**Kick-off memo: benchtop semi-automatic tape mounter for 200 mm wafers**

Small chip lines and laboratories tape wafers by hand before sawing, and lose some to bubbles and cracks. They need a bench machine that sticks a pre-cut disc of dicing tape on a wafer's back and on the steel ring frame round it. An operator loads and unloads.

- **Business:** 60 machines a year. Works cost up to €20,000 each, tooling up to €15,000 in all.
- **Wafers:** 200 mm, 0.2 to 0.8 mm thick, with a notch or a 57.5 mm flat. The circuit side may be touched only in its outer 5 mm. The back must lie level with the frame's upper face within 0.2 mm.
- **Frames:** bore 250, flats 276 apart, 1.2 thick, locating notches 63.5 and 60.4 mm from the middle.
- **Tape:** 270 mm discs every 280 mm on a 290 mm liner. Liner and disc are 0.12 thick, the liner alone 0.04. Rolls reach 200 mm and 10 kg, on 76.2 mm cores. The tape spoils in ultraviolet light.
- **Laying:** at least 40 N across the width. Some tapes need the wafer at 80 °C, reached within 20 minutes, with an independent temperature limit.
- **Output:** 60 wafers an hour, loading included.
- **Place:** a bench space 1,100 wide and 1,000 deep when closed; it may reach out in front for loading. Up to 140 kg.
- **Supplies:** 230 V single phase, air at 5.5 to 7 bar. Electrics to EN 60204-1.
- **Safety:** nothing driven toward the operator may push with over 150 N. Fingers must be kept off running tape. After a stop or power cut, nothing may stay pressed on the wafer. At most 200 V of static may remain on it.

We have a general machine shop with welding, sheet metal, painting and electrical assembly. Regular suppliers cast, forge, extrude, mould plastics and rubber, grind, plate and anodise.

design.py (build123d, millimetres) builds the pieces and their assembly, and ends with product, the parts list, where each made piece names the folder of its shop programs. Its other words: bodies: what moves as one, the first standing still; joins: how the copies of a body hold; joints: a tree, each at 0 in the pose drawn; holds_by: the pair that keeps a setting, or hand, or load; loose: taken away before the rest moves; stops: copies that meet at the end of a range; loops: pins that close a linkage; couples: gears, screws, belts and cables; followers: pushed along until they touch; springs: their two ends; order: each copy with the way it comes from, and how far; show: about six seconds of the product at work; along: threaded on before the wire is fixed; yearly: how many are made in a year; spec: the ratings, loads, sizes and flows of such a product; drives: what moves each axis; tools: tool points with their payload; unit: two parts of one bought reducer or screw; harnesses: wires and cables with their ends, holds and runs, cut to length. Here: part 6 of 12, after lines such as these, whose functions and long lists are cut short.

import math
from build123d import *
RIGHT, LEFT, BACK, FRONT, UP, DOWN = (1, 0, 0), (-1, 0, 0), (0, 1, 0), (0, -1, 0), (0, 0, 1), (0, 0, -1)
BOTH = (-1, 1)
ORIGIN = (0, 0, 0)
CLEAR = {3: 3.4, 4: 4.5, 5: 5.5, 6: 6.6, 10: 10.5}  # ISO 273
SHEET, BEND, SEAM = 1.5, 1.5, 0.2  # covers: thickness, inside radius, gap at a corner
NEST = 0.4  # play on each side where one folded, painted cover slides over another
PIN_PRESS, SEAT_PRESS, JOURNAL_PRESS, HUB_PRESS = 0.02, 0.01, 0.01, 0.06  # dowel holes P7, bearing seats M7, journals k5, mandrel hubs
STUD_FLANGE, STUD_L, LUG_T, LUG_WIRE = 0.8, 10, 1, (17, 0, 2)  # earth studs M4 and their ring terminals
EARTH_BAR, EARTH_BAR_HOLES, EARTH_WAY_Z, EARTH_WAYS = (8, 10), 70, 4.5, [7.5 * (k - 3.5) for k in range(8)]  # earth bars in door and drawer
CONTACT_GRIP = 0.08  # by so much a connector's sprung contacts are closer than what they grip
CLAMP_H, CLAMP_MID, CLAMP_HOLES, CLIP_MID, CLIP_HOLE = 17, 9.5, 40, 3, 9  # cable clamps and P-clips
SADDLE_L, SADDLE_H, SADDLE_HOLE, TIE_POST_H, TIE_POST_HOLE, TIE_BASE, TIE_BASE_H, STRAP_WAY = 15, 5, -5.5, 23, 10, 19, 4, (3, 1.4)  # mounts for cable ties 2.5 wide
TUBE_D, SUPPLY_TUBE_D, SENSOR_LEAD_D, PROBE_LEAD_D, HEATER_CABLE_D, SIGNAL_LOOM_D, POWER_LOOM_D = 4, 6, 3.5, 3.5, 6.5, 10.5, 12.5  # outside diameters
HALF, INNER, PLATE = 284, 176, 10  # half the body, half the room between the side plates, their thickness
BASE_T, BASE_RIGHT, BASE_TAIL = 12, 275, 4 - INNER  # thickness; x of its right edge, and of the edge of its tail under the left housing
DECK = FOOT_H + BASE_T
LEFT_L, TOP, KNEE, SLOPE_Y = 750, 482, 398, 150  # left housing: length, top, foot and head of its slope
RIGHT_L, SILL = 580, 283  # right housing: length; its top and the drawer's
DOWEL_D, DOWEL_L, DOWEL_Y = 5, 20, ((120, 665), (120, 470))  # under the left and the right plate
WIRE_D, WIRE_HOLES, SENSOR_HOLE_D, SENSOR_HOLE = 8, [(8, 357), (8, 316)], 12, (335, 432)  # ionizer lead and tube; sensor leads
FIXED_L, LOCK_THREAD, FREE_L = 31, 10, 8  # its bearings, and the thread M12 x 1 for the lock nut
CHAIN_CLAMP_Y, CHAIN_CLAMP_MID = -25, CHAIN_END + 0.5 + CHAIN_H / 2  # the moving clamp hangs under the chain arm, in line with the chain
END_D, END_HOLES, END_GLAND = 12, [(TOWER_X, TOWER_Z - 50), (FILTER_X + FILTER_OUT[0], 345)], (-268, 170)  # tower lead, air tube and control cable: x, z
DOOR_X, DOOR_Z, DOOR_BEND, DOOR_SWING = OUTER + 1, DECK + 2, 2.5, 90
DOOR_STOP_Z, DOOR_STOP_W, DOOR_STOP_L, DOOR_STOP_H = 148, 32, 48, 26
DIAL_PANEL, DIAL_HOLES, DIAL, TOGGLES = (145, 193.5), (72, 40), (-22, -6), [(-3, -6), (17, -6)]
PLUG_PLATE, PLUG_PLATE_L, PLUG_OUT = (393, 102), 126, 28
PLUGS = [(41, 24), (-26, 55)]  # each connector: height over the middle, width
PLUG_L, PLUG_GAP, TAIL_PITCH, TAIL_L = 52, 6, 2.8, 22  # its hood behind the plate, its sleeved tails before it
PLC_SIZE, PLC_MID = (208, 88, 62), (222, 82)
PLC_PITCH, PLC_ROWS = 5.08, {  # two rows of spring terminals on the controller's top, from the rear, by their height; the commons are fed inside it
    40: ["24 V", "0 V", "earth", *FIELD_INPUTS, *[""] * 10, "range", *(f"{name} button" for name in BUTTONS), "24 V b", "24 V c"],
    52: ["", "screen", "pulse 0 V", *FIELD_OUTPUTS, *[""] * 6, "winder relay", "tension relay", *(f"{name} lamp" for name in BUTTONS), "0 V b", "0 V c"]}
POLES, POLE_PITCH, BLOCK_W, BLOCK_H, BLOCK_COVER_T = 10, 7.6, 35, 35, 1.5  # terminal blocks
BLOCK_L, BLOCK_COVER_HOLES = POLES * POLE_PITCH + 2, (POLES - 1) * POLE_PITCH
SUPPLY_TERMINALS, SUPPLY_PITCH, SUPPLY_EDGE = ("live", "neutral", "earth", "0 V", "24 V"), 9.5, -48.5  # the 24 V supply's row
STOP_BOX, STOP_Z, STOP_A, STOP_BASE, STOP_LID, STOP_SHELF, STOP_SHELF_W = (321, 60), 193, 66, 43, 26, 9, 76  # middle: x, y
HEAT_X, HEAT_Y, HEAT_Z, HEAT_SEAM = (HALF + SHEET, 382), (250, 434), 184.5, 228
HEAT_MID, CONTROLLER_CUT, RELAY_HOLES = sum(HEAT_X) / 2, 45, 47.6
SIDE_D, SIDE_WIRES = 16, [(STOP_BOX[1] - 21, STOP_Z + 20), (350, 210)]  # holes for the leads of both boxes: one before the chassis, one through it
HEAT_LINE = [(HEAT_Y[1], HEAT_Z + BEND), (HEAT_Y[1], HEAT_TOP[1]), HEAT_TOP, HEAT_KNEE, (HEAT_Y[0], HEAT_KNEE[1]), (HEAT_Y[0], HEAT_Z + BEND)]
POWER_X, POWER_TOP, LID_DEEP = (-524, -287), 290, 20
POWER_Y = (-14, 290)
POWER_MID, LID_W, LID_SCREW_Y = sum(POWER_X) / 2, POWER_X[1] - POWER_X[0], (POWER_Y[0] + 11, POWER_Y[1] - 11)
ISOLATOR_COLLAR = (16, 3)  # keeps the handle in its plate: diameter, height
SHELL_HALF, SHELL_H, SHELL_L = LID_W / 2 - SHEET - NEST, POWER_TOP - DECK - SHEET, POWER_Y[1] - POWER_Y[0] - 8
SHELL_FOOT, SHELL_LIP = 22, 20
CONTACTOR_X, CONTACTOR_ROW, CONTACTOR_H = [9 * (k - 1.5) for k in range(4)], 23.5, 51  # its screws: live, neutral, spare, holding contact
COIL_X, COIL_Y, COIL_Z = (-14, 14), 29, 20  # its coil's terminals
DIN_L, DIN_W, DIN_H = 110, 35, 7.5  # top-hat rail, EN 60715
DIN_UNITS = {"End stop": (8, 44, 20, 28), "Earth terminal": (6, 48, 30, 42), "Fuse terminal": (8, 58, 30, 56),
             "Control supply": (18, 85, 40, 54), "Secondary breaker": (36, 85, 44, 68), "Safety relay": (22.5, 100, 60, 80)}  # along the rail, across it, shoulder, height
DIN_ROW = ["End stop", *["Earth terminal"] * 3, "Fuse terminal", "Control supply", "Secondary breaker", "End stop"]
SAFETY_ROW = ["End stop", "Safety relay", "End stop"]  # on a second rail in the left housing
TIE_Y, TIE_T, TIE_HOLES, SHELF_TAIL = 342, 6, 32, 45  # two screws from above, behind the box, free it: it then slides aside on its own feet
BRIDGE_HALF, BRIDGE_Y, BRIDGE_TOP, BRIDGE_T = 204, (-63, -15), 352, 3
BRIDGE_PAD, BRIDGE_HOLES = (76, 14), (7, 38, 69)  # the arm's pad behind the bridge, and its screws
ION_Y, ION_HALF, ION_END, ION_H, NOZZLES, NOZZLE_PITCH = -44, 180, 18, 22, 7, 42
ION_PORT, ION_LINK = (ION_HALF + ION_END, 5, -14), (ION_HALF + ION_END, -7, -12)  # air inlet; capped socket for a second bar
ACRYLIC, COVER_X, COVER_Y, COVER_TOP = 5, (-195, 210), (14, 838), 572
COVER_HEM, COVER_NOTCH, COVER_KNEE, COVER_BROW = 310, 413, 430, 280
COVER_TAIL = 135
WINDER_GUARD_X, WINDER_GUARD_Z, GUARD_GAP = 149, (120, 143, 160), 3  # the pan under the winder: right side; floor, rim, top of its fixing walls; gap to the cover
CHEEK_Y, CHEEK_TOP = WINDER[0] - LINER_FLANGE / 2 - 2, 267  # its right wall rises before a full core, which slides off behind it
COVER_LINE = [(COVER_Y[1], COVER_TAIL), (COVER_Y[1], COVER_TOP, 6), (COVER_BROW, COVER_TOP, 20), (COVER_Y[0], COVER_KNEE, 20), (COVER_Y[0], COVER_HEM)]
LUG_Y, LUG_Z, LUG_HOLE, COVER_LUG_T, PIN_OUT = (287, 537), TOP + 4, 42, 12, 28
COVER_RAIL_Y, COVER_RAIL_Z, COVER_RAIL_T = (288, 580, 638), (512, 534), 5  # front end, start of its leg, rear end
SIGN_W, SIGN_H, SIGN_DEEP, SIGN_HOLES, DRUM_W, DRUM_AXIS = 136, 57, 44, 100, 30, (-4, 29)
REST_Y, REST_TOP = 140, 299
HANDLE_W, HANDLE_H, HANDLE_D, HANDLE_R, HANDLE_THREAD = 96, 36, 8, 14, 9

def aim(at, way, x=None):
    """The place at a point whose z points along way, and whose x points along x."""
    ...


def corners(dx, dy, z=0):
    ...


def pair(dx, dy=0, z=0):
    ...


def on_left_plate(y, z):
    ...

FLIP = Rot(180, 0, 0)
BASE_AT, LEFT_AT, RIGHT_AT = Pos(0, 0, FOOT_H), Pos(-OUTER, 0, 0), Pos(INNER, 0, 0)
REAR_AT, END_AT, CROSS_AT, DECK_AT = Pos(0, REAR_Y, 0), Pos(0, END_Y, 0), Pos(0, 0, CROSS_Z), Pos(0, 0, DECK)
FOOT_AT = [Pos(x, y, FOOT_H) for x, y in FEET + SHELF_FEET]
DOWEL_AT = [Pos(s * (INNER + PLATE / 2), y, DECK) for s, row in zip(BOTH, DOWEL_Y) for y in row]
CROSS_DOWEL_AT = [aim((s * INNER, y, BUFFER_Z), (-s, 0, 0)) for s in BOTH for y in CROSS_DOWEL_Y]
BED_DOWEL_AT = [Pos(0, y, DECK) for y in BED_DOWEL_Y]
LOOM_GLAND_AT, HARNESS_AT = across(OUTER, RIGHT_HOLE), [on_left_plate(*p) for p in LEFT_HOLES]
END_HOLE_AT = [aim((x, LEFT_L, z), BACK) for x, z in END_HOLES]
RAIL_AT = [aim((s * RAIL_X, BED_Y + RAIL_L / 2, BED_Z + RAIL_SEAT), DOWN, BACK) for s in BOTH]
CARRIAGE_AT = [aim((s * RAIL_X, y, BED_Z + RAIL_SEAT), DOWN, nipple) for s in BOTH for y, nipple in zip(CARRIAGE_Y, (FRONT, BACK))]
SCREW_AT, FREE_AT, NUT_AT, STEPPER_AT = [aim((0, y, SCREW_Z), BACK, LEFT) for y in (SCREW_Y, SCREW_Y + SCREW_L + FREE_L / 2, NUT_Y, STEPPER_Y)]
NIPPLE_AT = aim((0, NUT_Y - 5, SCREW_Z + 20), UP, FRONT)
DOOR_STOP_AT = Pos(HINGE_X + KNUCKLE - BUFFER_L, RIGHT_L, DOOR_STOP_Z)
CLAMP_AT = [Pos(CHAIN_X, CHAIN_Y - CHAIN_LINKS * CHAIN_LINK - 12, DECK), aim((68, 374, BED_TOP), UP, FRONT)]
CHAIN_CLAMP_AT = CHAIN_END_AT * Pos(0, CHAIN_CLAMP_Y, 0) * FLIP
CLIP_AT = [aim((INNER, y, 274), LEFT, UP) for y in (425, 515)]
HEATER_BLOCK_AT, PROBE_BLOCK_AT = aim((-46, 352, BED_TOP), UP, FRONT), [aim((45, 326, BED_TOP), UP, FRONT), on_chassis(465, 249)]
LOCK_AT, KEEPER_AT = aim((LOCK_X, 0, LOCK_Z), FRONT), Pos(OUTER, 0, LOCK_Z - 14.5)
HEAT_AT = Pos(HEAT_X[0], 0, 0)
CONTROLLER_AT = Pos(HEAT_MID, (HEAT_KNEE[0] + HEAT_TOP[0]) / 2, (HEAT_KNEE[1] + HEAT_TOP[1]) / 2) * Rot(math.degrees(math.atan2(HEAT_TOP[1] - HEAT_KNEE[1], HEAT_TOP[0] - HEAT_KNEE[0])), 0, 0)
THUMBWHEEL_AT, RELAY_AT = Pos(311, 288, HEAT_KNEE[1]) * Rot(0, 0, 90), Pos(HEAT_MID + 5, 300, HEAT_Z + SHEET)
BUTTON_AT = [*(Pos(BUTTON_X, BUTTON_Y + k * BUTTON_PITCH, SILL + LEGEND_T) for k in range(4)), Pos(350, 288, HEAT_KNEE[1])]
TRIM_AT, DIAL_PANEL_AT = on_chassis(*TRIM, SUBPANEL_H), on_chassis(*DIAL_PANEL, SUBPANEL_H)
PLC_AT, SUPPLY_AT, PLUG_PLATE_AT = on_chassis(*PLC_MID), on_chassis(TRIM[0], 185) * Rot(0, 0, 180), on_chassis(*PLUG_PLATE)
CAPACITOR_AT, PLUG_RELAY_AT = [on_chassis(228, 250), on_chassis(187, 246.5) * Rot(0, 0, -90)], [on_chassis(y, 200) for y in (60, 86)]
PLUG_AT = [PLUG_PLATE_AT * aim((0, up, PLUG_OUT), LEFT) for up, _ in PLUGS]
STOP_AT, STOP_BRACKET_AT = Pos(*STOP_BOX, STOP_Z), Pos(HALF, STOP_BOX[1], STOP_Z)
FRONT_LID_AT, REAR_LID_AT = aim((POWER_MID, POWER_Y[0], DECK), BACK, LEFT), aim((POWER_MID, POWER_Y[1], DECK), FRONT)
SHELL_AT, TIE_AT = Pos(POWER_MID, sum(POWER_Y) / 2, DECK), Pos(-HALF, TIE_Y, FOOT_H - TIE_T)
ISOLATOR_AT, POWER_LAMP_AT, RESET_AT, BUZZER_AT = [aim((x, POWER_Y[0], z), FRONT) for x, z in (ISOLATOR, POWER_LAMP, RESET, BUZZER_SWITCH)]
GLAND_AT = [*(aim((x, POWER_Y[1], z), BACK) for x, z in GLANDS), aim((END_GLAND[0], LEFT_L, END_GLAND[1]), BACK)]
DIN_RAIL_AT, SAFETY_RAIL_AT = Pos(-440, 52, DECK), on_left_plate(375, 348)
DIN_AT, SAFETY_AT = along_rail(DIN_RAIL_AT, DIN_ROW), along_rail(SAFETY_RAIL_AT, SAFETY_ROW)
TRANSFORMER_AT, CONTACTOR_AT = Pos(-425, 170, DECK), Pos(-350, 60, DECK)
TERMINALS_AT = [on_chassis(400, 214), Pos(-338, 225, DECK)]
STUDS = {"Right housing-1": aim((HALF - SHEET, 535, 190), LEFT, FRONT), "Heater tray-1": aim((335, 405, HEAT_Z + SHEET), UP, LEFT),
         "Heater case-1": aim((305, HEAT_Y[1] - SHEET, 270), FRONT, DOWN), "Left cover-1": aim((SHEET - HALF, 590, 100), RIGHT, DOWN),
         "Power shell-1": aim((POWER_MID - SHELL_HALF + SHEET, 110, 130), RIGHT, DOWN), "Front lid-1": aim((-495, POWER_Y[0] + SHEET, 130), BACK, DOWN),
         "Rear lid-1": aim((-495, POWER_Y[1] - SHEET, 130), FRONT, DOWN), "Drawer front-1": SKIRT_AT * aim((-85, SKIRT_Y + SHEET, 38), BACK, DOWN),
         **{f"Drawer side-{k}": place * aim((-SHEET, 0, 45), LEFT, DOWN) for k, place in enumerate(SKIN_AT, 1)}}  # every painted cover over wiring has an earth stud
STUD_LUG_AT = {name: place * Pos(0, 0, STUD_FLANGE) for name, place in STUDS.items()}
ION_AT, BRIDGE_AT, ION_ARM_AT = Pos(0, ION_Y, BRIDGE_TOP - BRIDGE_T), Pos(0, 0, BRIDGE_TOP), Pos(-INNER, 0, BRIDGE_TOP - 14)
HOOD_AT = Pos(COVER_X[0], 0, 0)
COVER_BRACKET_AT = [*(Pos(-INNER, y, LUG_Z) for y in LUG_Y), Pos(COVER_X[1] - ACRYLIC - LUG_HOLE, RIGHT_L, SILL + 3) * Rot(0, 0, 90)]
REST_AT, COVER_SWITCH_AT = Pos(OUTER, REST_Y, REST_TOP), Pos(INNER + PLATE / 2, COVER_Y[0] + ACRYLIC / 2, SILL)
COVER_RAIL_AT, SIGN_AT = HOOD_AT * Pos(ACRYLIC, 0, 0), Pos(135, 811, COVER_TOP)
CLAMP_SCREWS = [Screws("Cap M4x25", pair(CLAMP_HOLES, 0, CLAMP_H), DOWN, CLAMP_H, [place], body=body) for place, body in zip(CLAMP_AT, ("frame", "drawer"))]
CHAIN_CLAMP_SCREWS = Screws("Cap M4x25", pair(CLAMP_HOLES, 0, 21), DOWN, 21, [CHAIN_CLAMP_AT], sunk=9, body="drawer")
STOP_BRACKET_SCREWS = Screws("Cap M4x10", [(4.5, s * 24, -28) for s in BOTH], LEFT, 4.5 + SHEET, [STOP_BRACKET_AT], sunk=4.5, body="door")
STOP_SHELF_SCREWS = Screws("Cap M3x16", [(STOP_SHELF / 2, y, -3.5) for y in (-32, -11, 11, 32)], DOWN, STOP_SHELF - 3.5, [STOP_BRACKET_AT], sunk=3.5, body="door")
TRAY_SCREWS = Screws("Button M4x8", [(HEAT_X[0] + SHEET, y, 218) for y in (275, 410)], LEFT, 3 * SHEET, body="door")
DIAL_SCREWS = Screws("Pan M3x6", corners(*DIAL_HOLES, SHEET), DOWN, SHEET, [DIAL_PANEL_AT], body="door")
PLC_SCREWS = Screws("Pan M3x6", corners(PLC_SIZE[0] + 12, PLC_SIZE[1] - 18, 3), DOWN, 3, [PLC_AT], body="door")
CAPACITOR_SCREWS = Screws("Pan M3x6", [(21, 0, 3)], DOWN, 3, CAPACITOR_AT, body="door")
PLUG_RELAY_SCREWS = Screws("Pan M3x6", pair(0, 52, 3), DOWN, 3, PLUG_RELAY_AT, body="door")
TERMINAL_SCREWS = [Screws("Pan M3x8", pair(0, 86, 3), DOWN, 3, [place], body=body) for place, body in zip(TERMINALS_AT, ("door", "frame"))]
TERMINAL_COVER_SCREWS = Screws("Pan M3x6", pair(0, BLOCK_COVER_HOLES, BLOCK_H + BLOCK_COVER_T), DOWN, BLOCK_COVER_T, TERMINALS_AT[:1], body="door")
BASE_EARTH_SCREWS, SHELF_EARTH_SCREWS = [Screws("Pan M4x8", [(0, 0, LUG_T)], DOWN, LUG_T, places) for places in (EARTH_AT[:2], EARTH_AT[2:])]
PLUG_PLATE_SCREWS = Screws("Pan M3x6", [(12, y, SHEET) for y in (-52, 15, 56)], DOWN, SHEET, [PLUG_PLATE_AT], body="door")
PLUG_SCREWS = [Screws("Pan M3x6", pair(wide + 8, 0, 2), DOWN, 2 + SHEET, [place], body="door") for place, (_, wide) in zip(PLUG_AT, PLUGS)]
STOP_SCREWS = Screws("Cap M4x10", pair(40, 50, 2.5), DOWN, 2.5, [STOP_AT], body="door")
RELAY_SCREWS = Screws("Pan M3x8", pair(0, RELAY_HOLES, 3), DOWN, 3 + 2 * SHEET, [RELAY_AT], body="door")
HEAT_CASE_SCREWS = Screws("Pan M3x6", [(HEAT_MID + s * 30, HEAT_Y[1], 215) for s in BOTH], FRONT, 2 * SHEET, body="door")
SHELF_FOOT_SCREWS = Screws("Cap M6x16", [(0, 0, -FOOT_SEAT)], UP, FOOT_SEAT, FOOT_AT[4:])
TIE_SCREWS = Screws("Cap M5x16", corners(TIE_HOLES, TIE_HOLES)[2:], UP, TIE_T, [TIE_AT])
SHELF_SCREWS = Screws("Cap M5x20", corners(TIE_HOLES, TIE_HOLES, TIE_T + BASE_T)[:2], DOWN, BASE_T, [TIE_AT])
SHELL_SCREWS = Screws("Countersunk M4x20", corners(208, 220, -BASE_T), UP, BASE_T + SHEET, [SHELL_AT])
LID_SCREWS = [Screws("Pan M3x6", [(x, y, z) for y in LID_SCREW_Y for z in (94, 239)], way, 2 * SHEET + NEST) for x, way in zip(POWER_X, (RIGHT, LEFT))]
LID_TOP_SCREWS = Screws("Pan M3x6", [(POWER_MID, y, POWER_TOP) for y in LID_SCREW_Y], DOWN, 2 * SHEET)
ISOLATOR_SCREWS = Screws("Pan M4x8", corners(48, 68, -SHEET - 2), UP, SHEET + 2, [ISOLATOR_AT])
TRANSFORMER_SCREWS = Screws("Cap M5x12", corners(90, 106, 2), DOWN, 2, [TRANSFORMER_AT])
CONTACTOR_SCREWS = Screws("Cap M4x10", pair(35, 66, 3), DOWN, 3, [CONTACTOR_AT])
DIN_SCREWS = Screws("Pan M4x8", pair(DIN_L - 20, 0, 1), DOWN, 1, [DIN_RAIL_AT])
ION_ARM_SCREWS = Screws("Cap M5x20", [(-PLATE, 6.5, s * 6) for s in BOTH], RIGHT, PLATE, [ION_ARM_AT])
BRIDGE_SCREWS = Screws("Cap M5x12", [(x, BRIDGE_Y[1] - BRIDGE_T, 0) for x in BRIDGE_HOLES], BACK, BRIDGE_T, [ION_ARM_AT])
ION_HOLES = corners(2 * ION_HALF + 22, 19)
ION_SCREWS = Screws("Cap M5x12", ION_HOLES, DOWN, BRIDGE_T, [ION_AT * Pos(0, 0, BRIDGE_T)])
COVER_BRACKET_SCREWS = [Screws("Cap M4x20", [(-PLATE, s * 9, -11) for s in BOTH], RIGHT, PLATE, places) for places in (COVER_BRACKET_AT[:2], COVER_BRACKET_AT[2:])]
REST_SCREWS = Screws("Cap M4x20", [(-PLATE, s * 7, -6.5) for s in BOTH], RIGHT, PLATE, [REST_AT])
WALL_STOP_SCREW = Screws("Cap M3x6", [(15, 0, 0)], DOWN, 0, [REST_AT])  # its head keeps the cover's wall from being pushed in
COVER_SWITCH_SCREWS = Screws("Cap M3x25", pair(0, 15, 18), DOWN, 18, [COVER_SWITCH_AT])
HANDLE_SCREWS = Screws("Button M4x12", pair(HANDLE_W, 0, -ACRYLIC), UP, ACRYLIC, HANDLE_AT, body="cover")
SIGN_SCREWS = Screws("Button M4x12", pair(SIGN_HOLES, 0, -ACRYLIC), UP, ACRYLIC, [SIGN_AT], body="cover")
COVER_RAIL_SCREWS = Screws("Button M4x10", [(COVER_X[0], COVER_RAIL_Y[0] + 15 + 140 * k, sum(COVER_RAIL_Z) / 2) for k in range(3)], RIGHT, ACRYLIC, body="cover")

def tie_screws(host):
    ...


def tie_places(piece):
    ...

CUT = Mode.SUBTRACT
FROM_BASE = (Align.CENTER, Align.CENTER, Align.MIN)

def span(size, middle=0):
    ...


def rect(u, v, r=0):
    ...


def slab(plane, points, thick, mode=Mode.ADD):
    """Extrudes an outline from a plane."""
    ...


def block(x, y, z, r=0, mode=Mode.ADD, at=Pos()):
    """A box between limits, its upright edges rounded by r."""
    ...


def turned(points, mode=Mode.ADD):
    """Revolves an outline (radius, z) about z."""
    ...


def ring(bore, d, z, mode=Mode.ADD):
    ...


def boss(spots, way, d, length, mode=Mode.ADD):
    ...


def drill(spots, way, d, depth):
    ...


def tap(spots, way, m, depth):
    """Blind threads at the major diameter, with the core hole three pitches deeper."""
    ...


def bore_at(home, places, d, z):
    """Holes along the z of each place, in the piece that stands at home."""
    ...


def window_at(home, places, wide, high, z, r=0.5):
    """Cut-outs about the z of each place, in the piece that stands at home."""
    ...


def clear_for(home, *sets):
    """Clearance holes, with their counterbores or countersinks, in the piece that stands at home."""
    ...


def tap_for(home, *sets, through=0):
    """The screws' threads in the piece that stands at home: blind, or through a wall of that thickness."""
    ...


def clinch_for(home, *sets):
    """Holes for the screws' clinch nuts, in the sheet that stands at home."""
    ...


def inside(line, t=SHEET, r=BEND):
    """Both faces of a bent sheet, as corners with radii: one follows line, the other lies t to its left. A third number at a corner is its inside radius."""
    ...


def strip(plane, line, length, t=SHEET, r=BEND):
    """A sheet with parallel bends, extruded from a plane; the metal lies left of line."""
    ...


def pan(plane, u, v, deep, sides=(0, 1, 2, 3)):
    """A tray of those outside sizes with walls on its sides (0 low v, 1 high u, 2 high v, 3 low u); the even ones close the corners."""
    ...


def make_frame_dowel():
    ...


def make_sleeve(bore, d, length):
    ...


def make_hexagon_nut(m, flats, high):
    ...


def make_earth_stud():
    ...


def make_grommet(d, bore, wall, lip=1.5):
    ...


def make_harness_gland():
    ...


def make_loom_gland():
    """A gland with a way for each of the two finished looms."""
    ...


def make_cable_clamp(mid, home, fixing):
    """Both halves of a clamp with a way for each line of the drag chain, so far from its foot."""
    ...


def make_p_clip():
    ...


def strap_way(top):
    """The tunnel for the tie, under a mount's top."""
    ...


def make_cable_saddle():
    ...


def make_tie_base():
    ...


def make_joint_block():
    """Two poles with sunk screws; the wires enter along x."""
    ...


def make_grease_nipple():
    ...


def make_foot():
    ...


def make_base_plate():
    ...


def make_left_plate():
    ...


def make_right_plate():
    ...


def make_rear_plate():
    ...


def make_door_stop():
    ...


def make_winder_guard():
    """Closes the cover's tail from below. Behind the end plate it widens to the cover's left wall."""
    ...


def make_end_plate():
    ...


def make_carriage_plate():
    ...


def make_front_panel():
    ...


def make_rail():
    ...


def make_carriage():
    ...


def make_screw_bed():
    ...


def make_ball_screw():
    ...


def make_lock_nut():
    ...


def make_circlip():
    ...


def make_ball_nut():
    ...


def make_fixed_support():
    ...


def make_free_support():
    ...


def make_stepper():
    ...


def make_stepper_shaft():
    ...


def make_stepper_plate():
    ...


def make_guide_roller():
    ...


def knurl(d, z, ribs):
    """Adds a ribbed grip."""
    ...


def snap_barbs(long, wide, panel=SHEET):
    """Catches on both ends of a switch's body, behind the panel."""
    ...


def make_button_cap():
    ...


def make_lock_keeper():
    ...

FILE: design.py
def make_dial_plate():
    with BuildPart() as plate:
        block(span(82), span(50), (0, SHEET), 2)
        drill([(*DIAL, 0)], UP, 10.2, SHEET)
        drill([(*p, 0) for p in TOGGLES], UP, 6.2, SHEET)
        clear_for(DIAL_PANEL_AT, DIAL_SCREWS)
    return plate.part


def make_potentiometer():
    with BuildPart() as pot:
        turned([(0, -20), (11, -20), (11, 0), (5, 0), (5, 8), (3.05, 8), (3.05, 0), (0, 0)])
    return pot.part


def make_dial():
    with BuildPart() as dial:
        knurl(16, (8, 16), 16)
        turned([(0, 0.1 - SHEET), (3, 0.1 - SHEET), (3, 7), (8, 7), (8, 0.3), (12, 0.3), (12, 5), (9, 8), (0, 8)])
        with Locations((0, 0, 6.5)), PolarLocations(11.3, 20):
            Box(1.6, 0.3, 3, mode=CUT)
    return dial.part


def make_toggle():
    with BuildPart() as toggle:
        block(span(15), span(13), (-13, -SHEET))
        turned([(0, -SHEET), (3, -SHEET), (3, 5), (2, 5), (2, 1.5), (0, 1.5)])
    return toggle.part


TOGGLE_BALL = (0, 0, 3.5)


def make_toggle_lever():
    with BuildPart() as lever:
        turned([(0, TOGGLE_BALL[2]), (1.2, TOGGLE_BALL[2]), (1.7, 14.8, 1.4), (0, 14.8)])
        with Locations(TOGGLE_BALL):
            Sphere(1.95)
    return lever.part


def make_plc():
    long, wide, high = PLC_SIZE
    with BuildPart() as plc:
        for s in BOTH:  # mounting straps
            block(span(long + 22), span(12, s * (wide / 2 - 9)), (0, 3), 2)
        block(span(long), span(wide), (3, high), 2)
        with Locations((0, 20, high)), GridLocations(4.5, 1, 40, 1):  # a row of lamps for inputs and outputs
            Box(2, 2, 1, mode=CUT)
        block(span(12, -38), span(6, 6 - wide / 2), (high - 3, high), mode=CUT)  # run and program switch
        block(span(4, -41), span(4, 6 - wide / 2), (high - 3, high - 0.5))
        with Locations((0, -wide / 2, 26)), GridLocations(12, 1, 15, 1):  # vents
            Box(3, 4, 30, mode=CUT)
        for z, row in PLC_ROWS.items():  # wire entries
            with Locations((0, wide / 2, z)), GridLocations(PLC_PITCH, 1, len(row), 1):
                Box(3.2, 4, 3.4, mode=CUT)
        clear_for(PLC_AT, PLC_SCREWS)
    return plc.part


def make_power_supply():
    with BuildPart() as supply:
        block(span(99), (SUPPLY_EDGE, -SUPPLY_EDGE), (0, 30))
        block(span(99), (SUPPLY_EDGE, -34), (16, 30), mode=CUT)
        block(span(50), (SUPPLY_EDGE, -34), (16, 26))
        drill([(SUPPLY_PITCH * k, -41, 26) for k in range(-2, 3)], DOWN, 5, 7)  # shrouded terminal screws
        with Locations((0, 7, 30)), GridLocations(8, 36, 11, 2):  # vents
            Box(3, 30, 2, mode=CUT)
        drill(pair(55), UP, 3, 4)
    return supply.part


def make_capacitor():
    with BuildPart() as capacitor:
        block(span(31), span(17), (0, 36), 2)
        block((0, 26), span(10), (0, 3), 2)
        for s in BOTH:  # tabs 4.8
            block(span(0.5, 7 * s), span(4.8), (36, 42))
        clear_for(CAPACITOR_AT[0], CAPACITOR_SCREWS)
    return capacitor.part


def make_plug_relay():
    with BuildPart() as relay:
        block(span(23), span(60), (0, 3), 2)
        block(span(23), span(44), (3, 22), 1)
        block(span(21), span(28), (22, 56), 1.5)
        clear_for(PLUG_RELAY_AT[0], PLUG_RELAY_SCREWS)
    return relay.part


def make_terminal_block():
    with BuildPart() as terminals:
        block(span(20), span(94), (0, 3), 2)
        block(span(BLOCK_W), span(BLOCK_L), (0, BLOCK_H))
        with Locations((0, 0, 22)), GridLocations(24, POLE_PITCH, 2, POLES):
            Box(13, POLE_PITCH - 1.2, 13, align=FROM_BASE, mode=CUT)
            Cylinder(2.7, 3, align=FROM_BASE)
        drill(pair(0, BLOCK_COVER_HOLES, BLOCK_H), DOWN, 3, 6)
        clear_for(TERMINALS_AT[0], TERMINAL_SCREWS[0])
    return terminals.part


def make_terminal_cover():
    """Its skirts leave each pole a way for its wire, too small for a finger."""
    top = BLOCK_H + BLOCK_COVER_T
    with BuildPart() as cover:
        slab(Plane.XZ.offset(-BLOCK_L / 2), rect(span(BLOCK_W + 2 * BLOCK_COVER_T), (27, top), 1), BLOCK_L)
        block(span(BLOCK_W + 0.2), span(BLOCK_L), (0, BLOCK_H), mode=CUT)
        block(span(10), span(BLOCK_COVER_HOLES - 8), (top, top + 0.5))  # marker strip
        clear_for(TERMINALS_AT[0], TERMINAL_COVER_SCREWS)
    return cover.part


def make_earth_bar():
    wide, high = EARTH_BAR
    with BuildPart() as bar:
        block(span(wide), span(EARTH_BAR_HOLES + 10), (0, high))
        drill([(-wide / 2, y, EARTH_WAY_Z) for y in EARTH_WAYS], RIGHT, 4, wide)
        boss([(0, y, high) for y in EARTH_WAYS], UP, 5.5, 3)  # a clamping screw for each wire
        with Locations(*[(0, y, high + 3) for y in EARTH_WAYS]):
            Box(6, 0.8, 2, mode=CUT)
        drill(pair(0, EARTH_BAR_HOLES), UP, CLEAR[4], high)
    return bar.part


def make_earth_lug():
    with BuildPart() as lug:
        ring(CLEAR[4], 9, (0, LUG_T))
        block((3.5, 9), span(4), (0, LUG_T))
        block((7, LUG_WIRE[0]), span(4), (0, 4))
    return lug.part


def make_harness_tie():
    """The stand-off mount of a cable tie."""
    with BuildPart() as tie_post:
        block((-4, TIE_POST_HOLE + 5), span(10), (0, 3), 2)
        block(span(6), span(8), (3, TIE_POST_H))
        strap_way(TIE_POST_H)
        drill([(TIE_POST_HOLE, 0, 0)], UP, CLEAR[3], 3)
    return tie_post.part


def make_plug_plate():
    with BuildPart() as plate:
        strip(Plane.XZ.offset(-PLUG_PLATE_L / 2), [(0, 45), (0, 0), (19, 0)], PLUG_PLATE_L)
        for place, (_, wide) in zip(PLUG_AT, PLUGS):
            window_at(PLUG_PLATE_AT, [place], wide - 3.6, 14.4, (-SHEET, 0))
        clear_for(PLUG_PLATE_AT, PLUG_PLATE_SCREWS)
        clinch_for(PLUG_PLATE_AT, *PLUG_SCREWS)
    return plate.part


def socket_tails(wide, row=-1):
    """The free ends of one row of a socket's tails, from the lowest upward."""
    count = int((wide - 4) / TAIL_PITCH)
    return [((k - (count - 1) / 2) * TAIL_PITCH, 3.5 * row, -TAIL_L) for k in range(count)]


def socket_shell(wide, mode=Mode.ADD, less=0):
    block(span(wide - 4 - less), span(10 - less), (2, PLUG_GAP + 7), 2 - less / 2, mode)


def make_socket(wide):
    with BuildPart() as socket:
        block(span(wide + 15), span(16), (0, 2), 2)
        socket_shell(wide)
        block(span(wide - 4), span(14), (-5, 0), 1)
        boss([tail for row in BOTH for tail in socket_tails(wide, row)], UP, TAIL_PITCH - 0.4, TAIL_L)
        drill(pair(wide + 8), UP, CLEAR[3], 2)
    return socket.part


def make_plug(wide, neck, lock_screws=False):
    """A hood in two halves, with a ribbed cable grip."""
    half, thick, shoulder = (wide + 15) / 2, 18, 24
    side = [(half, PLUG_GAP), (half, shoulder), (half - 5, shoulder), (neck / 2, shoulder + 12), (neck / 2, PLUG_L, 2)]
    with BuildPart() as plug:
        slab(Plane.XZ.offset(-thick / 2), side + [(-x, *rest) for x, *rest in side[::-1]], thick)
        socket_shell(wide, CUT, CONTACT_GRIP)
        with Locations(*[(0, s * thick / 2, PLUG_L - 2.5 * k) for s in BOTH for k in range(1, 5)]):
            Box(2 * half, 1.2, 1, mode=CUT)
        heads = [(s * (neck / 2 - 4.5), -thick / 2, shoulder + 11) for s in BOTH]  # the screws that join the halves
        drill(heads, BACK, 6.5, 2)
        boss(heads, BACK, 5, 2)
        with Locations(*heads):
            Box(5, 1.6, 0.8, mode=CUT)
        if lock_screws:
            boss(pair(2 * half - 4, 0, shoulder), UP, 2.5, PLUG_L - shoulder)
            boss(pair(2 * half - 4, 0, PLUG_L), UP, 4, 10)
    return plug.part


# ---- Emergency stop
def make_stop_bracket():
    with BuildPart() as bracket:
        block((0, STOP_SHELF), span(STOP_SHELF_W), (-42, -STOP_SHELF))
        clear_for(STOP_BRACKET_AT, STOP_BRACKET_SCREWS)
        tap_for(STOP_BRACKET_AT, STOP_SHELF_SCREWS)
    return bracket.part


def make_stop_shelf():
    with BuildPart() as shelf:
        block((0, 73), span(STOP_SHELF_W), (-STOP_SHELF, 0))
        clear_for(STOP_BRACKET_AT, STOP_SHELF_SCREWS)
        tap_for(STOP_BRACKET_AT, STOP_SCREWS, through=STOP_SHELF)
    return shelf.part


def make_stop_base():
    with BuildPart() as base:
        block(span(STOP_A), span(STOP_A), (0, STOP_BASE), 5)
        block(span(STOP_A - 5), span(STOP_A - 5), (2.5, STOP_BASE), 3, CUT)
        drill([(0, -STOP_A / 2, 20)], BACK, 23, 0.8)  # knock-out
        boss([(0, -STOP_A / 2, 20)], BACK, 20, 0.8)
        drill([(-STOP_A / 2, SIDE_WIRES[0][0] - STOP_BOX[1], SIDE_WIRES[0][1] - STOP_Z)], RIGHT, 12, 3)
        clear_for(STOP_AT, STOP_SCREWS)
    return base.part


def make_stop_lid():
    top = STOP_BASE + STOP_LID
    with BuildPart() as lid:
        block(span(STOP_A), span(STOP_A), (STOP_BASE, top), 5)
        fillet(lid.edges().group_by(Axis.Z)[-1], 2)
        block(span(STOP_A - 5), span(STOP_A - 5), (STOP_BASE, top - 4), 3, CUT)
        drill(corners(48, 54, top), DOWN, 7, 2.5)  # sunk lid screws
        drill([(0, 0, top)], DOWN, 22.2, 4)
    return lid.part


def make_stop_screw():
    with BuildPart() as head:
        turned([(0, 0), (3.2, 0), (3.2, 2, 1), (0, 2)])
        block(span(7), span(0.9), (1.2, 2), mode=CUT)
    return head.part


def make_stop_collar():
    with BuildPart() as collar:
        turned([(0, -40), (11, -40), (11, 0), (15, 0), (15, 10, 1.2), (9.1, 10), (9.1, -5), (0, -5)])
    return collar.part


def make_stop_head():
    with BuildPart() as head:
        turned([(0, 0), (9, 0), (9, 15), (14.5, 15), (14.5, 26), (20, 27, 1), (20, 34, 3), (0, 36.5)])
    return head.part

# ---- Heater box
def make_heater_hanger():
    wide, low, top = HEAT_X[1] - HEAT_X[0] + 2 * NEST, HEAT_Z - SHEET, SILL
    with BuildPart() as hanger:
        strip(Plane.XZ.offset(-HEAT_Y[0] - 200), [(DOOR_X - HEAT_X[0], top), (-SHEET, top), (-SHEET, low), (wide + SHEET, low), (wide + SHEET, HEAT_SEAM)], 200)
        block((-SHEET, wide + 10), (HEAT_Y[1], HEAT_Y[1] + 30), (low, top - 10), mode=CUT)
        block((wide - 10, wide + 10), (HEAT_Y[0] + 58, HEAT_Y[1]), (low, HEAT_SEAM), mode=CUT)  # only a tab turns up outside
        drill([(0, *SIDE_WIRES[1])], LEFT, SIDE_D, SHEET)
        clear_for(HEAT_AT, TRAY_SCREWS)
        clinch_for(HEAT_AT, RELAY_SCREWS)
    return hanger.part


def make_heater_tray():
    with BuildPart() as tray:
        pan(Plane.XY.offset(HEAT_Z), (0, HEAT_X[1] - HEAT_X[0]), (HEAT_Y[0] + SHEET + 2 * NEST, HEAT_Y[1] - SHEET), HEAT_SEAM - HEAT_Z)  # its screws draw the case against the rear wall
        drill([(0, *SIDE_WIRES[1])], RIGHT, SIDE_D, SHEET)
        clear_for(HEAT_AT, TRAY_SCREWS, RELAY_SCREWS)
        clinch_for(HEAT_AT, HEAT_CASE_SCREWS)
    return tray.part


def make_heater_case():
    with BuildPart() as case:
        strip(Plane.YZ, HEAT_LINE, HEAT_X[1] - HEAT_X[0])
        window_at(HEAT_AT, [CONTROLLER_AT], CONTROLLER_CUT, CONTROLLER_CUT, (-3, 1))  # IEC 61554, 48 x 48
        window_at(HEAT_AT, [THUMBWHEEL_AT], 21.2, 11.2, (-SHEET, 0), 0)
        bore_at(HEAT_AT, BUTTON_AT[4:], 16.2, (-SHEET, 0))
        clear_for(HEAT_AT, HEAT_CASE_SCREWS)
    return case.part


def make_heater_cheek():
    first, *edge, last = inside(HEAT_LINE)[1]
    with BuildPart() as cheek:
        slab(Plane.YZ, [(first[0], HEAT_SEAM + 0.5), *edge, (last[0], HEAT_SEAM + 0.5)], SHEET)
    return cheek.part


def make_controller():
    with BuildPart() as case:
        block(span(48), span(48), (0, 4), 1.5)
        block(span(40), (-8, 20), (3.4, 4), 1, CUT)
        for x in (-15, -5, 5, 15):
            block(span(8, x), (-19, -12), (4, 4.6), 2)
        block(span(CONTROLLER_CUT - 0.4), span(CONTROLLER_CUT - 0.4), (-60, 0), 1)
    return case.part


def make_window(wide, y, z):
    """The glass of a display."""
    with BuildPart() as glass:
        block(span(wide), y, (z, z + 0.4), 1)
    return glass.part


def make_thumbwheel():
    with BuildPart() as switch:
        block(span(24), span(13), (0, 2.5), 0.5)
        for s in BOTH:
            block(span(4, 8 * s), span(6), (2.5, 5))
        block(span(21), span(11), (-26, 0))
        snap_barbs(21, 5)
    return switch.part


def make_solid_state_relay():
    with BuildPart() as relay:
        block(span(45), span(60), (0, 23), 2)
        for s in BOTH:
            block(span(11), span(24, 30 * s), (3, 23), 5, CUT)
        clear_for(RELAY_AT, RELAY_SCREWS)
    return relay.part


# ---- Power box
def make_shelf():
    """The box's floor, from the front lid's sill to under the rear lid, with a tail for the tie plate."""
    left, rear, tail, end = POWER_X[0] + SHEET, POWER_Y[1], -HALF - SHELF_TAIL, TIE_Y + TIE_HOLES / 2 + 12
    with BuildPart() as shelf:
        slab(Plane.XY, [(left, 0, 2), (-HALF, 0, 2), (-HALF, end, 2), (tail, end, 2), (tail, rear, 12), (left, rear, 2)], BASE_T)
        clear_for(BASE_AT, SHELL_SCREWS, SHELF_SCREWS)
        tap_for(BASE_AT, SHELF_FOOT_SCREWS, TRANSFORMER_SCREWS, CONTACTOR_SCREWS, TERMINAL_SCREWS[1], DIN_SCREWS, SHELF_EARTH_SCREWS, *tie_screws("Shelf"), through=BASE_T)
    return shelf.part


def make_tie_plate():
    with BuildPart() as tie:
        block(span(TIE_HOLES + 28), span(TIE_HOLES + 24), (0, TIE_T), 5)
        clear_for(TIE_AT, TIE_SCREWS)
        tap_for(TIE_AT, SHELF_SCREWS, through=TIE_T)
    return tie.part


def make_power_shell():
    half, high = SHELL_HALF, SHELL_H
    with BuildPart() as shell:
        strip(Plane.XZ.offset(-SHELL_L / 2), [(half, high - SHELL_LIP), (half, high), (-half, high), (-half, 0), (SHELL_FOOT - half, 0)], SHELL_L)
        clinch_for(SHELL_AT, SHELL_SCREWS, LID_SCREWS[0], LID_TOP_SCREWS)
    return shell.part


def make_power_side():  # the wall toward the machine, butt-welded to the shell's lip
    with BuildPart() as side:
        strip(Plane.XZ.offset(-SHELL_L / 2), [(SHELL_HALF - SHELL_FOOT, 0), (SHELL_HALF, 0), (SHELL_HALF, SHELL_H - SHELL_LIP)], SHELL_L)
        clinch_for(SHELL_AT, SHELL_SCREWS, LID_SCREWS[1])
    return side.part


def make_din_rail():
    side = [(12.5, 1), (12.5, DIN_H), (DIN_W / 2, DIN_H), (DIN_W / 2, DIN_H - 1), (13.5, DIN_H - 1), (13.5, 0)]
    with BuildPart() as rail:
        slab(Plane.YZ.offset(-DIN_L / 2), side + [(-y, z) for y, z in side[::-1]], DIN_L)
        clear_for(DIN_RAIL_AT, DIN_SCREWS)
    return rail.part


def make_din_unit(name):
    wide, across_rail, shoulder, high = DIN_UNITS[name]
    with BuildPart() as case:
        block(span(wide), span(across_rail), (-5, shoulder))
        block(span(wide), span(0.55 * across_rail), (shoulder, high))
        block(span(wide), span(DIN_W - 3), (-5, 0), mode=CUT)
        block(span(wide), span(DIN_W + 0.1), (-1.05, 0), mode=CUT)  # its lips take the rail's flanges
        drill(pair(0, 0.78 * across_rail, shoulder), DOWN, 4, 5)  # clamping screws
    return case.part


def make_front_lid():
    sill = -SHEET - 2 * NEST
    with BuildPart() as lid:
        pan(Plane.XY, span(LID_W), (sill, POWER_TOP - DECK), LID_DEEP)
        block(span(LID_W), (sill, NEST), (-POWER_Y[0] - 0.5, LID_DEEP), mode=CUT)  # its sill passes under the shell and ends at the shelf
        bore_at(FRONT_LID_AT, [POWER_LAMP_AT, RESET_AT, ISOLATOR_AT], 22.3, (-SHEET, 0))  # IEC 60947-5-1
        bore_at(FRONT_LID_AT, [BUZZER_AT], 6.2, (-SHEET, 0))
        clear_for(FRONT_LID_AT, *LID_SCREWS, LID_TOP_SCREWS, ISOLATOR_SCREWS)
    return lid.part


def make_rear_lid():
    with BuildPart() as lid:
        pan(Plane.XY, span(LID_W), (0.5, POWER_TOP - DECK), LID_DEEP, (1, 2, 3))
        with BuildSketch():  # vents
            with Locations((0, 180)), GridLocations(70, 10, 2, 8):
                SlotOverall(60, 3)
        extrude(amount=SHEET, mode=CUT)
        bore_at(REAR_LID_AT, GLAND_AT, 16.2, (-SHEET, 0))
        clear_for(REAR_LID_AT, *LID_SCREWS, LID_TOP_SCREWS)
    return lid.part


def make_isolator_plate():
    with BuildPart() as plate:
        block(span(104), span(104), (0, 6), 3)
        turned([(0, 6), (42, 6), (40, 15, 2), (34, 15), (33, 12), (0, 12)])
        drill([ORIGIN], UP, 10.1, 12)
        drill([ORIGIN], UP, ISOLATOR_COLLAR[0] + 0.4, ISOLATOR_COLLAR[1] + 0.1)
        drill(corners(48, 68), UP, 4, 5)
    return plate.part


def make_isolator_handle():
    with BuildPart() as handle:
        turned([(0, -20), (5, -20), (5, 12.1), (24, 12.1), (22, 22, 2), (0, 22)])
        slab(Plane.XZ.offset(-9), [(-27, 17), (33, 17), (33, 37, 5), (-27, 37, 5)], 18)
        ring(0, ISOLATOR_COLLAR[0], (0.5, ISOLATOR_COLLAR[1]))
    return handle.part


def make_isolator():
    with BuildPart() as switch:
        block(span(60), span(80), (-SHEET - 2, -SHEET), 3)
        block(span(60), span(56), (-75, -SHEET), 3)
        drill([ORIGIN], DOWN, 10.1, 20.1)
        clear_for(ISOLATOR_AT, ISOLATOR_SCREWS)
    return switch.part


def make_pilot_body():
    with BuildPart() as body:
        turned([(0, -42), (11, -42), (11, 0), (15, 0), (15, 8, 1), (0, 8)])
    return body.part


def make_pilot_cap(high):
    with BuildPart() as cap:
        turned([(0, 8), (13, 8), (13, high, 3), (0, high)])
    return cap.part


def make_transformer():
    with BuildPart() as transformer:
        block(span(110), span(120), (0, 2), 4)
        block(span(120), span(56), (2, 104))
        slab(Plane.YZ.offset(-39), rect(span(94), (22, 84), 10), 78)
        block(span(80), span(20), (104, 120))
        drill([(12 * k - 30, 0, 120) for k in range(6)], DOWN, 7, 4)  # terminal screws
        boss([(x, -33, 53 + z) for x, z, _ in corners(100, 82)], BACK, 10, 66)  # bolts through the core
        clear_for(TRANSFORMER_AT, TRANSFORMER_SCREWS)
    return transformer.part


def make_contactor():
    with BuildPart() as contactor:
        block(span(45), span(75), (0, 3), 2)
        block(span(45), span(2 * COIL_Y), (3, CONTACTOR_H))
        block(span(45), span(35), (CONTACTOR_H, 73))
        drill([(x, s * CONTACTOR_ROW, CONTACTOR_H) for x in CONTACTOR_X for s in BOTH], DOWN, 6, 1)  # terminal screws
        block(span(14), span(8), (71, 73), mode=CUT)  # position indicator
        clear_for(CONTACTOR_AT, CONTACTOR_SCREWS)
    return contactor.part


# ---- Ionizer
def make_ionizer_arm():
    (long, thick), front, rear = BRIDGE_PAD, BRIDGE_Y[1], COVER_Y[0] - 2
    with BuildPart() as arm:
        slab(Plane.XY.offset(-12), [(0, front), (long, front), (long, front + thick), (30, front + thick, 8), (30, rear), (0, rear)], 24)
        tap_for(ION_ARM_AT, ION_ARM_SCREWS, BRIDGE_SCREWS)
    return arm.part


def make_ionizer_bridge():
    with BuildPart() as bridge:
        strip(Plane.YZ.offset(-BRIDGE_HALF), [(BRIDGE_Y[1], -22), (BRIDGE_Y[1], 0), (BRIDGE_Y[0], 0)], 2 * BRIDGE_HALF, BRIDGE_T, BRIDGE_T)
        fillet(bridge.edges().filter_by(Axis.Z).group_by(Axis.Y)[0], 3)
        clear_for(BRIDGE_AT, BRIDGE_SCREWS, ION_SCREWS)
    return bridge.part


def make_ionizer_bar():
    nozzles = [(18 + (k - NOZZLES // 2) * NOZZLE_PITCH, 0, -ION_H) for k in range(NOZZLES)]
    with BuildPart() as bar:
        slab(Plane.YZ.offset(-ION_HALF), [(-14, -ION_H, 5), (14, -ION_H, 5), (14, -1, 2), (-14, -1, 2)], 2 * ION_HALF)
        for s in BOTH:  # end caps
            block(span(ION_END, s * (ION_HALF + ION_END / 2)), span(29), (3 - ION_H, 0), 1)
        with Locations(*[aim(p, DOWN) for p in nozzles]):
            Cone(9, 6.5, 10, align=FROM_BASE)
            Cylinder(4, 10, align=FROM_BASE, mode=CUT)
            Cone(1, 0.2, 8, align=FROM_BASE)  # emitter needle
        drill(ION_HOLES, DOWN, 5, 11)
        drill([ION_PORT], LEFT, 5, 5)
        drill([ION_LINK], LEFT, 8, 4.2)
    return bar.part


def make_ionizer_cap():
    with BuildPart() as cap:
        turned([(0, -4), (4, -4), (4, 0), (5.5, 0), (5.5, 8, 1), (4, 8), (4, 14), (5, 14), (5, 24, 2), (0, 24)])
    return cap.part


# ---- Amber cover
def make_hood():
    with BuildPart() as hood:
        strip(Plane.YZ, COVER_LINE, COVER_X[1] - COVER_X[0], ACRYLIC)
        block((0, 2 - INNER - COVER_X[0]), (0, COVER_Y[0] + ACRYLIC), (COVER_HEM, COVER_NOTCH), mode=CUT)  # clears the left housing
        clear_for(HOOD_AT, HANDLE_SCREWS, SIGN_SCREWS)
    return hood.part


def make_left_wall():
    *edge, (front, _, _) = inside(COVER_LINE, ACRYLIC)[1]
    with BuildPart() as wall:
        slab(Plane.YZ, [*edge, (front, COVER_NOTCH), (SLOPE_Y - 1, LUG_Z), (LEFT_L + 6, LUG_Z, 4), (LEFT_L + 6, COVER_TAIL)], ACRYLIC)
        clear_for(HOOD_AT, COVER_RAIL_SCREWS)
    return wall.part


def make_right_wall():
    *edge, (front, _, _) = inside(COVER_LINE, ACRYLIC)[1]
    (y0, y1), tail, low = span(33, REST_Y), 708, SILL + 5  # a notch takes the rest; elsewhere the gap is too low for a finger
    with BuildPart() as wall:
        slab(Plane.YZ, [*edge, (front, low, 3), (y0, low, 3), (y0, REST_TOP, 3), (y1, REST_TOP, 3), (y1, low, 3), (tail, low, 4), (tail, COVER_TAIL)], ACRYLIC)
    return wall.part


def make_winder_shield():
    """Shuts the winder off from the notch that the right housing swings into. It lifts with the cover, and frees the core."""
    face, roof, front = WINDER_GUARD_X + GUARD_GAP + ACRYLIC, SILL + 5, RIGHT_L + DOOR_STOP_L + GUARD_GAP
    with BuildPart() as shield:
        strip(Plane.XZ.offset(ACRYLIC - COVER_Y[1]), [(face, COVER_TAIL), (face, roof, 6), (COVER_X[1] - ACRYLIC, roof)], COVER_Y[1] - ACRYLIC - front, ACRYLIC)
        block((face - ACRYLIC, face), (CHEEK_Y - 1, front), (DOOR_STOP_Z + DOOR_STOP_H / 2 + GUARD_GAP, roof - 8))  # laps the cheek above the door stop
    return shield.part


def make_cover_rail():
    """Stiffens the left wall, where it is only a narrow strip above the housing."""
    (front, leg, rear), (low, high) = COVER_RAIL_Y, COVER_RAIL_Z
    with BuildPart() as rail:
        slab(Plane.YZ, [(front, low, 2), (leg, low, 3), (leg, LUG_Z, 2), (rear, LUG_Z, 2), (rear, high, 2), (front, high, 2)], COVER_RAIL_T)
        tap_for(COVER_RAIL_AT, COVER_RAIL_SCREWS, through=COVER_RAIL_T)
    return rail.part


def make_cover_lug():
    with BuildPart() as lug:
        slab(Plane.XY, [(0, -20), (LUG_HOLE + 14, -20, 8), (LUG_HOLE + 14, 20, 8), (0, 20)], COVER_LUG_T)
        drill([(LUG_HOLE, 0, 0)], UP, 9.5, COVER_LUG_T)  # on a pin of 8, with room for the cemented cover's scatter
        with Locations((LUG_HOLE, 0, 0)):  # with the pin's nose, it catches 5 aside
            Cone(6.5, 4.75, 1.75, align=FROM_BASE, mode=CUT)
    return lug.part


def make_cover_pin():
    with BuildPart() as pin:
        turned([(0, 0), (3.2, 0), (4, 0.8), (4, 21), (1.25, 30, 1), (0, 30)])
    return pin.part


def make_cover_bracket():
    with BuildPart() as bracket:
        block((0, PIN_OUT + 11), span(30), (-18, 0))
        drill([(PIN_OUT, 0, 0)], DOWN, 8 - PIN_PRESS, 18)
        tap_for(COVER_BRACKET_AT[2], COVER_BRACKET_SCREWS[1])
    return bracket.part


def make_cover_rest():
    with BuildPart() as rest:
        slab(Plane.XY.offset(-13), [(0, -12.5), (30, -12.5, 2), (30, 12.5, 2), (0, 12.5)], 13)
        tap_for(REST_AT, REST_SCREWS, WALL_STOP_SCREW)
    return rest.part


def make_cover_switch():
    with BuildPart() as switch:
        block(span(PLATE), span(22), (0, 18), 1)
        clear_for(COVER_SWITCH_AT, COVER_SWITCH_SCREWS)
    return switch.part


def make_switch_actuator():
    with BuildPart() as actuator:
        block(span(PLATE + 4), (ACRYLIC / 2, ACRYLIC / 2 + 7), (21, 43), 1)
    return actuator.part


def make_handle():
    x = HANDLE_W / 2
    with BuildPart() as handle:
        with BuildLine(Plane.XZ):
            FilletPolyline((-x, 0), (-x, HANDLE_H), (x, HANDLE_H), (x, 0), radius=HANDLE_R)
        with BuildSketch(), Locations((-x, 0)):
            Circle(HANDLE_D / 2)
        sweep()
        tap(pair(HANDLE_W), UP, 4, HANDLE_THREAD)
    return handle.part


def make_sign():
    with BuildPart() as sign:
        slab(Plane.XZ.offset(-SIGN_DEEP / 2), rect(span(SIGN_W), (0, SIGN_H), 3), SIGN_DEEP)
        block(span(SIGN_W - 14), (-SIGN_DEEP / 2, SIGN_DEEP / 2 - 4), span(44, DRUM_AXIS[1]), mode=CUT)
        drill([(-SIGN_W / 2, *DRUM_AXIS)], RIGHT, 5.1, SIGN_W)
        drill(pair(SIGN_HOLES), UP, 4, 7)
        for s in BOTH:  # the screws of its end caps
            head = (s * SIGN_W / 2, DRUM_AXIS[0], 5)
            drill([head], (-s, 0, 0), 5.5, 1.5)
            boss([head], (-s, 0, 0), 4.5, 1.5)
            with Locations(head):
                Box(1.6, 0.8, 4.5, mode=CUT)
    return sign.part


def make_sign_drum():
    """Four messages, turned into the window by the knob."""
    with BuildPart() as drum:
        block(span(DRUM_W), span(DRUM_W), span(SIGN_W - 14.4), 1)
        ring(0, 5, span(SIGN_W + 0.4))
        knurl(12, (SIGN_W / 2 + 0.2, SIGN_W / 2 + 4), 10)
    return drum.part


if __name__ == "__main__":
    def on(places, piece, up=0):
        """A copy on each place or point, up along its z."""
        return [(p if isinstance(p, Location) else Pos(p)) * Pos(0, 0, up) * piece for p in places]

    def spread(home, points):
        return [home * Pos(p) for p in points]

    def on_rail(name):
        return on([place for place, there in zip(DIN_AT + SAFETY_AT, DIN_ROW + SAFETY_ROW) if there == name], make_din_unit(name))

    lid_top, guide_roller, button_cap = STOP_BASE + STOP_LID, make_guide_roller(), make_button_cap()
    assembly = Compound(children=[
        BASE_AT * make_base_plate(),  # Base plate-1
        *on(FOOT_AT, make_foot()),  # Foot
        LEFT_AT * make_left_plate(),  # Left plate-1
        RIGHT_AT * make_right_plate(),  # Right plate-1
        REAR_AT * make_rear_plate(),  # Rear plate-1
        DOOR_STOP_AT * make_door_stop(),  # Door stop-1
        KEEPER_AT * make_lock_keeper(),  # Lock keeper-1
        END_AT * make_end_plate(),  # End plate-1
        Pos() * make_winder_guard(),  # Winder guard-1
        CROSS_AT * make_carriage_plate(),  # Carriage plate-1
        DECK_AT * make_front_panel(),  # Front panel-1
        *on(DOWEL_AT + CROSS_DOWEL_AT + BED_DOWEL_AT, make_frame_dowel(), -DOWEL_L / 2),  # Frame dowel
        *on(HARNESS_AT, make_harness_gland()),  # Harness gland
        LOOM_GLAND_AT * make_loom_gland(),  # Loom gland-1

        on_left_plate(*SENSOR_HOLE) * make_grommet(SENSOR_HOLE_D, 8, PLATE),  # Sensor grommet-1
        *on([on_left_plate(*p) for p in WIRE_HOLES], make_grommet(WIRE_D, TUBE_D, PLATE)),  # Wire grommet
        *on(END_HOLE_AT, make_grommet(END_D, 8, PLATE)),  # End grommet
        *on(CLAMP_AT, make_cable_clamp(CLAMP_MID, CLAMP_AT[0], CLAMP_SCREWS[0])),  # Cable clamp
        CHAIN_CLAMP_AT * make_cable_clamp(CHAIN_CLAMP_MID, CHAIN_CLAMP_AT, CHAIN_CLAMP_SCREWS),  # Chain clamp-1
        *on(CLIP_AT, make_p_clip()),  # Cable clip
        *on(tie_places("Cable saddle"), make_cable_saddle()),  # Cable saddle
        *on(tie_places("Tie base"), make_tie_base()),  # Tie base
        HEATER_BLOCK_AT * make_joint_block(),  # Heater terminal-1
        *on(PROBE_BLOCK_AT, make_joint_block()),  # Thermocouple terminal
        *on(STUDS.values(), make_earth_stud()),  # Earth stud
        *on(STUD_LUG_AT.values(), make_hexagon_nut(4, 7, 3.2), LUG_T),  # Earth nut

        *on(RAIL_AT, make_rail()),  # Rail
        *on(CARRIAGE_AT, make_carriage()),  # Carriage
        DECK_AT * make_screw_bed(),  # Screw bed-1
        SCREW_AT * make_ball_screw(),  # Ball screw-1
        NUT_AT * make_ball_nut(),  # Ball nut-1
        SCREW_AT * make_fixed_support(),  # Fixed support-1
        SCREW_AT * Pos(0, 0, -FIXED_L) * make_sleeve(12, 19.8, FIXED_L),  # Fixed support bearing-1
        SCREW_AT * Pos(0, 0, -FIXED_L) * FLIP * make_lock_nut(),  # Lock nut-1
        FREE_AT * make_free_support(),  # Free support-1
        FREE_AT * Pos(0, 0, -FREE_L / 2) * make_sleeve(10, 26, FREE_L),  # Free support bearing-1
        FREE_AT * Pos(0, 0, FREE_L / 2) * make_circlip(),  # Circlip-1
        NIPPLE_AT * make_grease_nipple(),  # Grease nipple-1
        STEPPER_AT * make_stepper(),  # Stepper-1
        STEPPER_AT * make_stepper_shaft(),  # Stepper shaft-1
        STEPPER_AT * make_stepper_plate(),  # Stepper plate-1
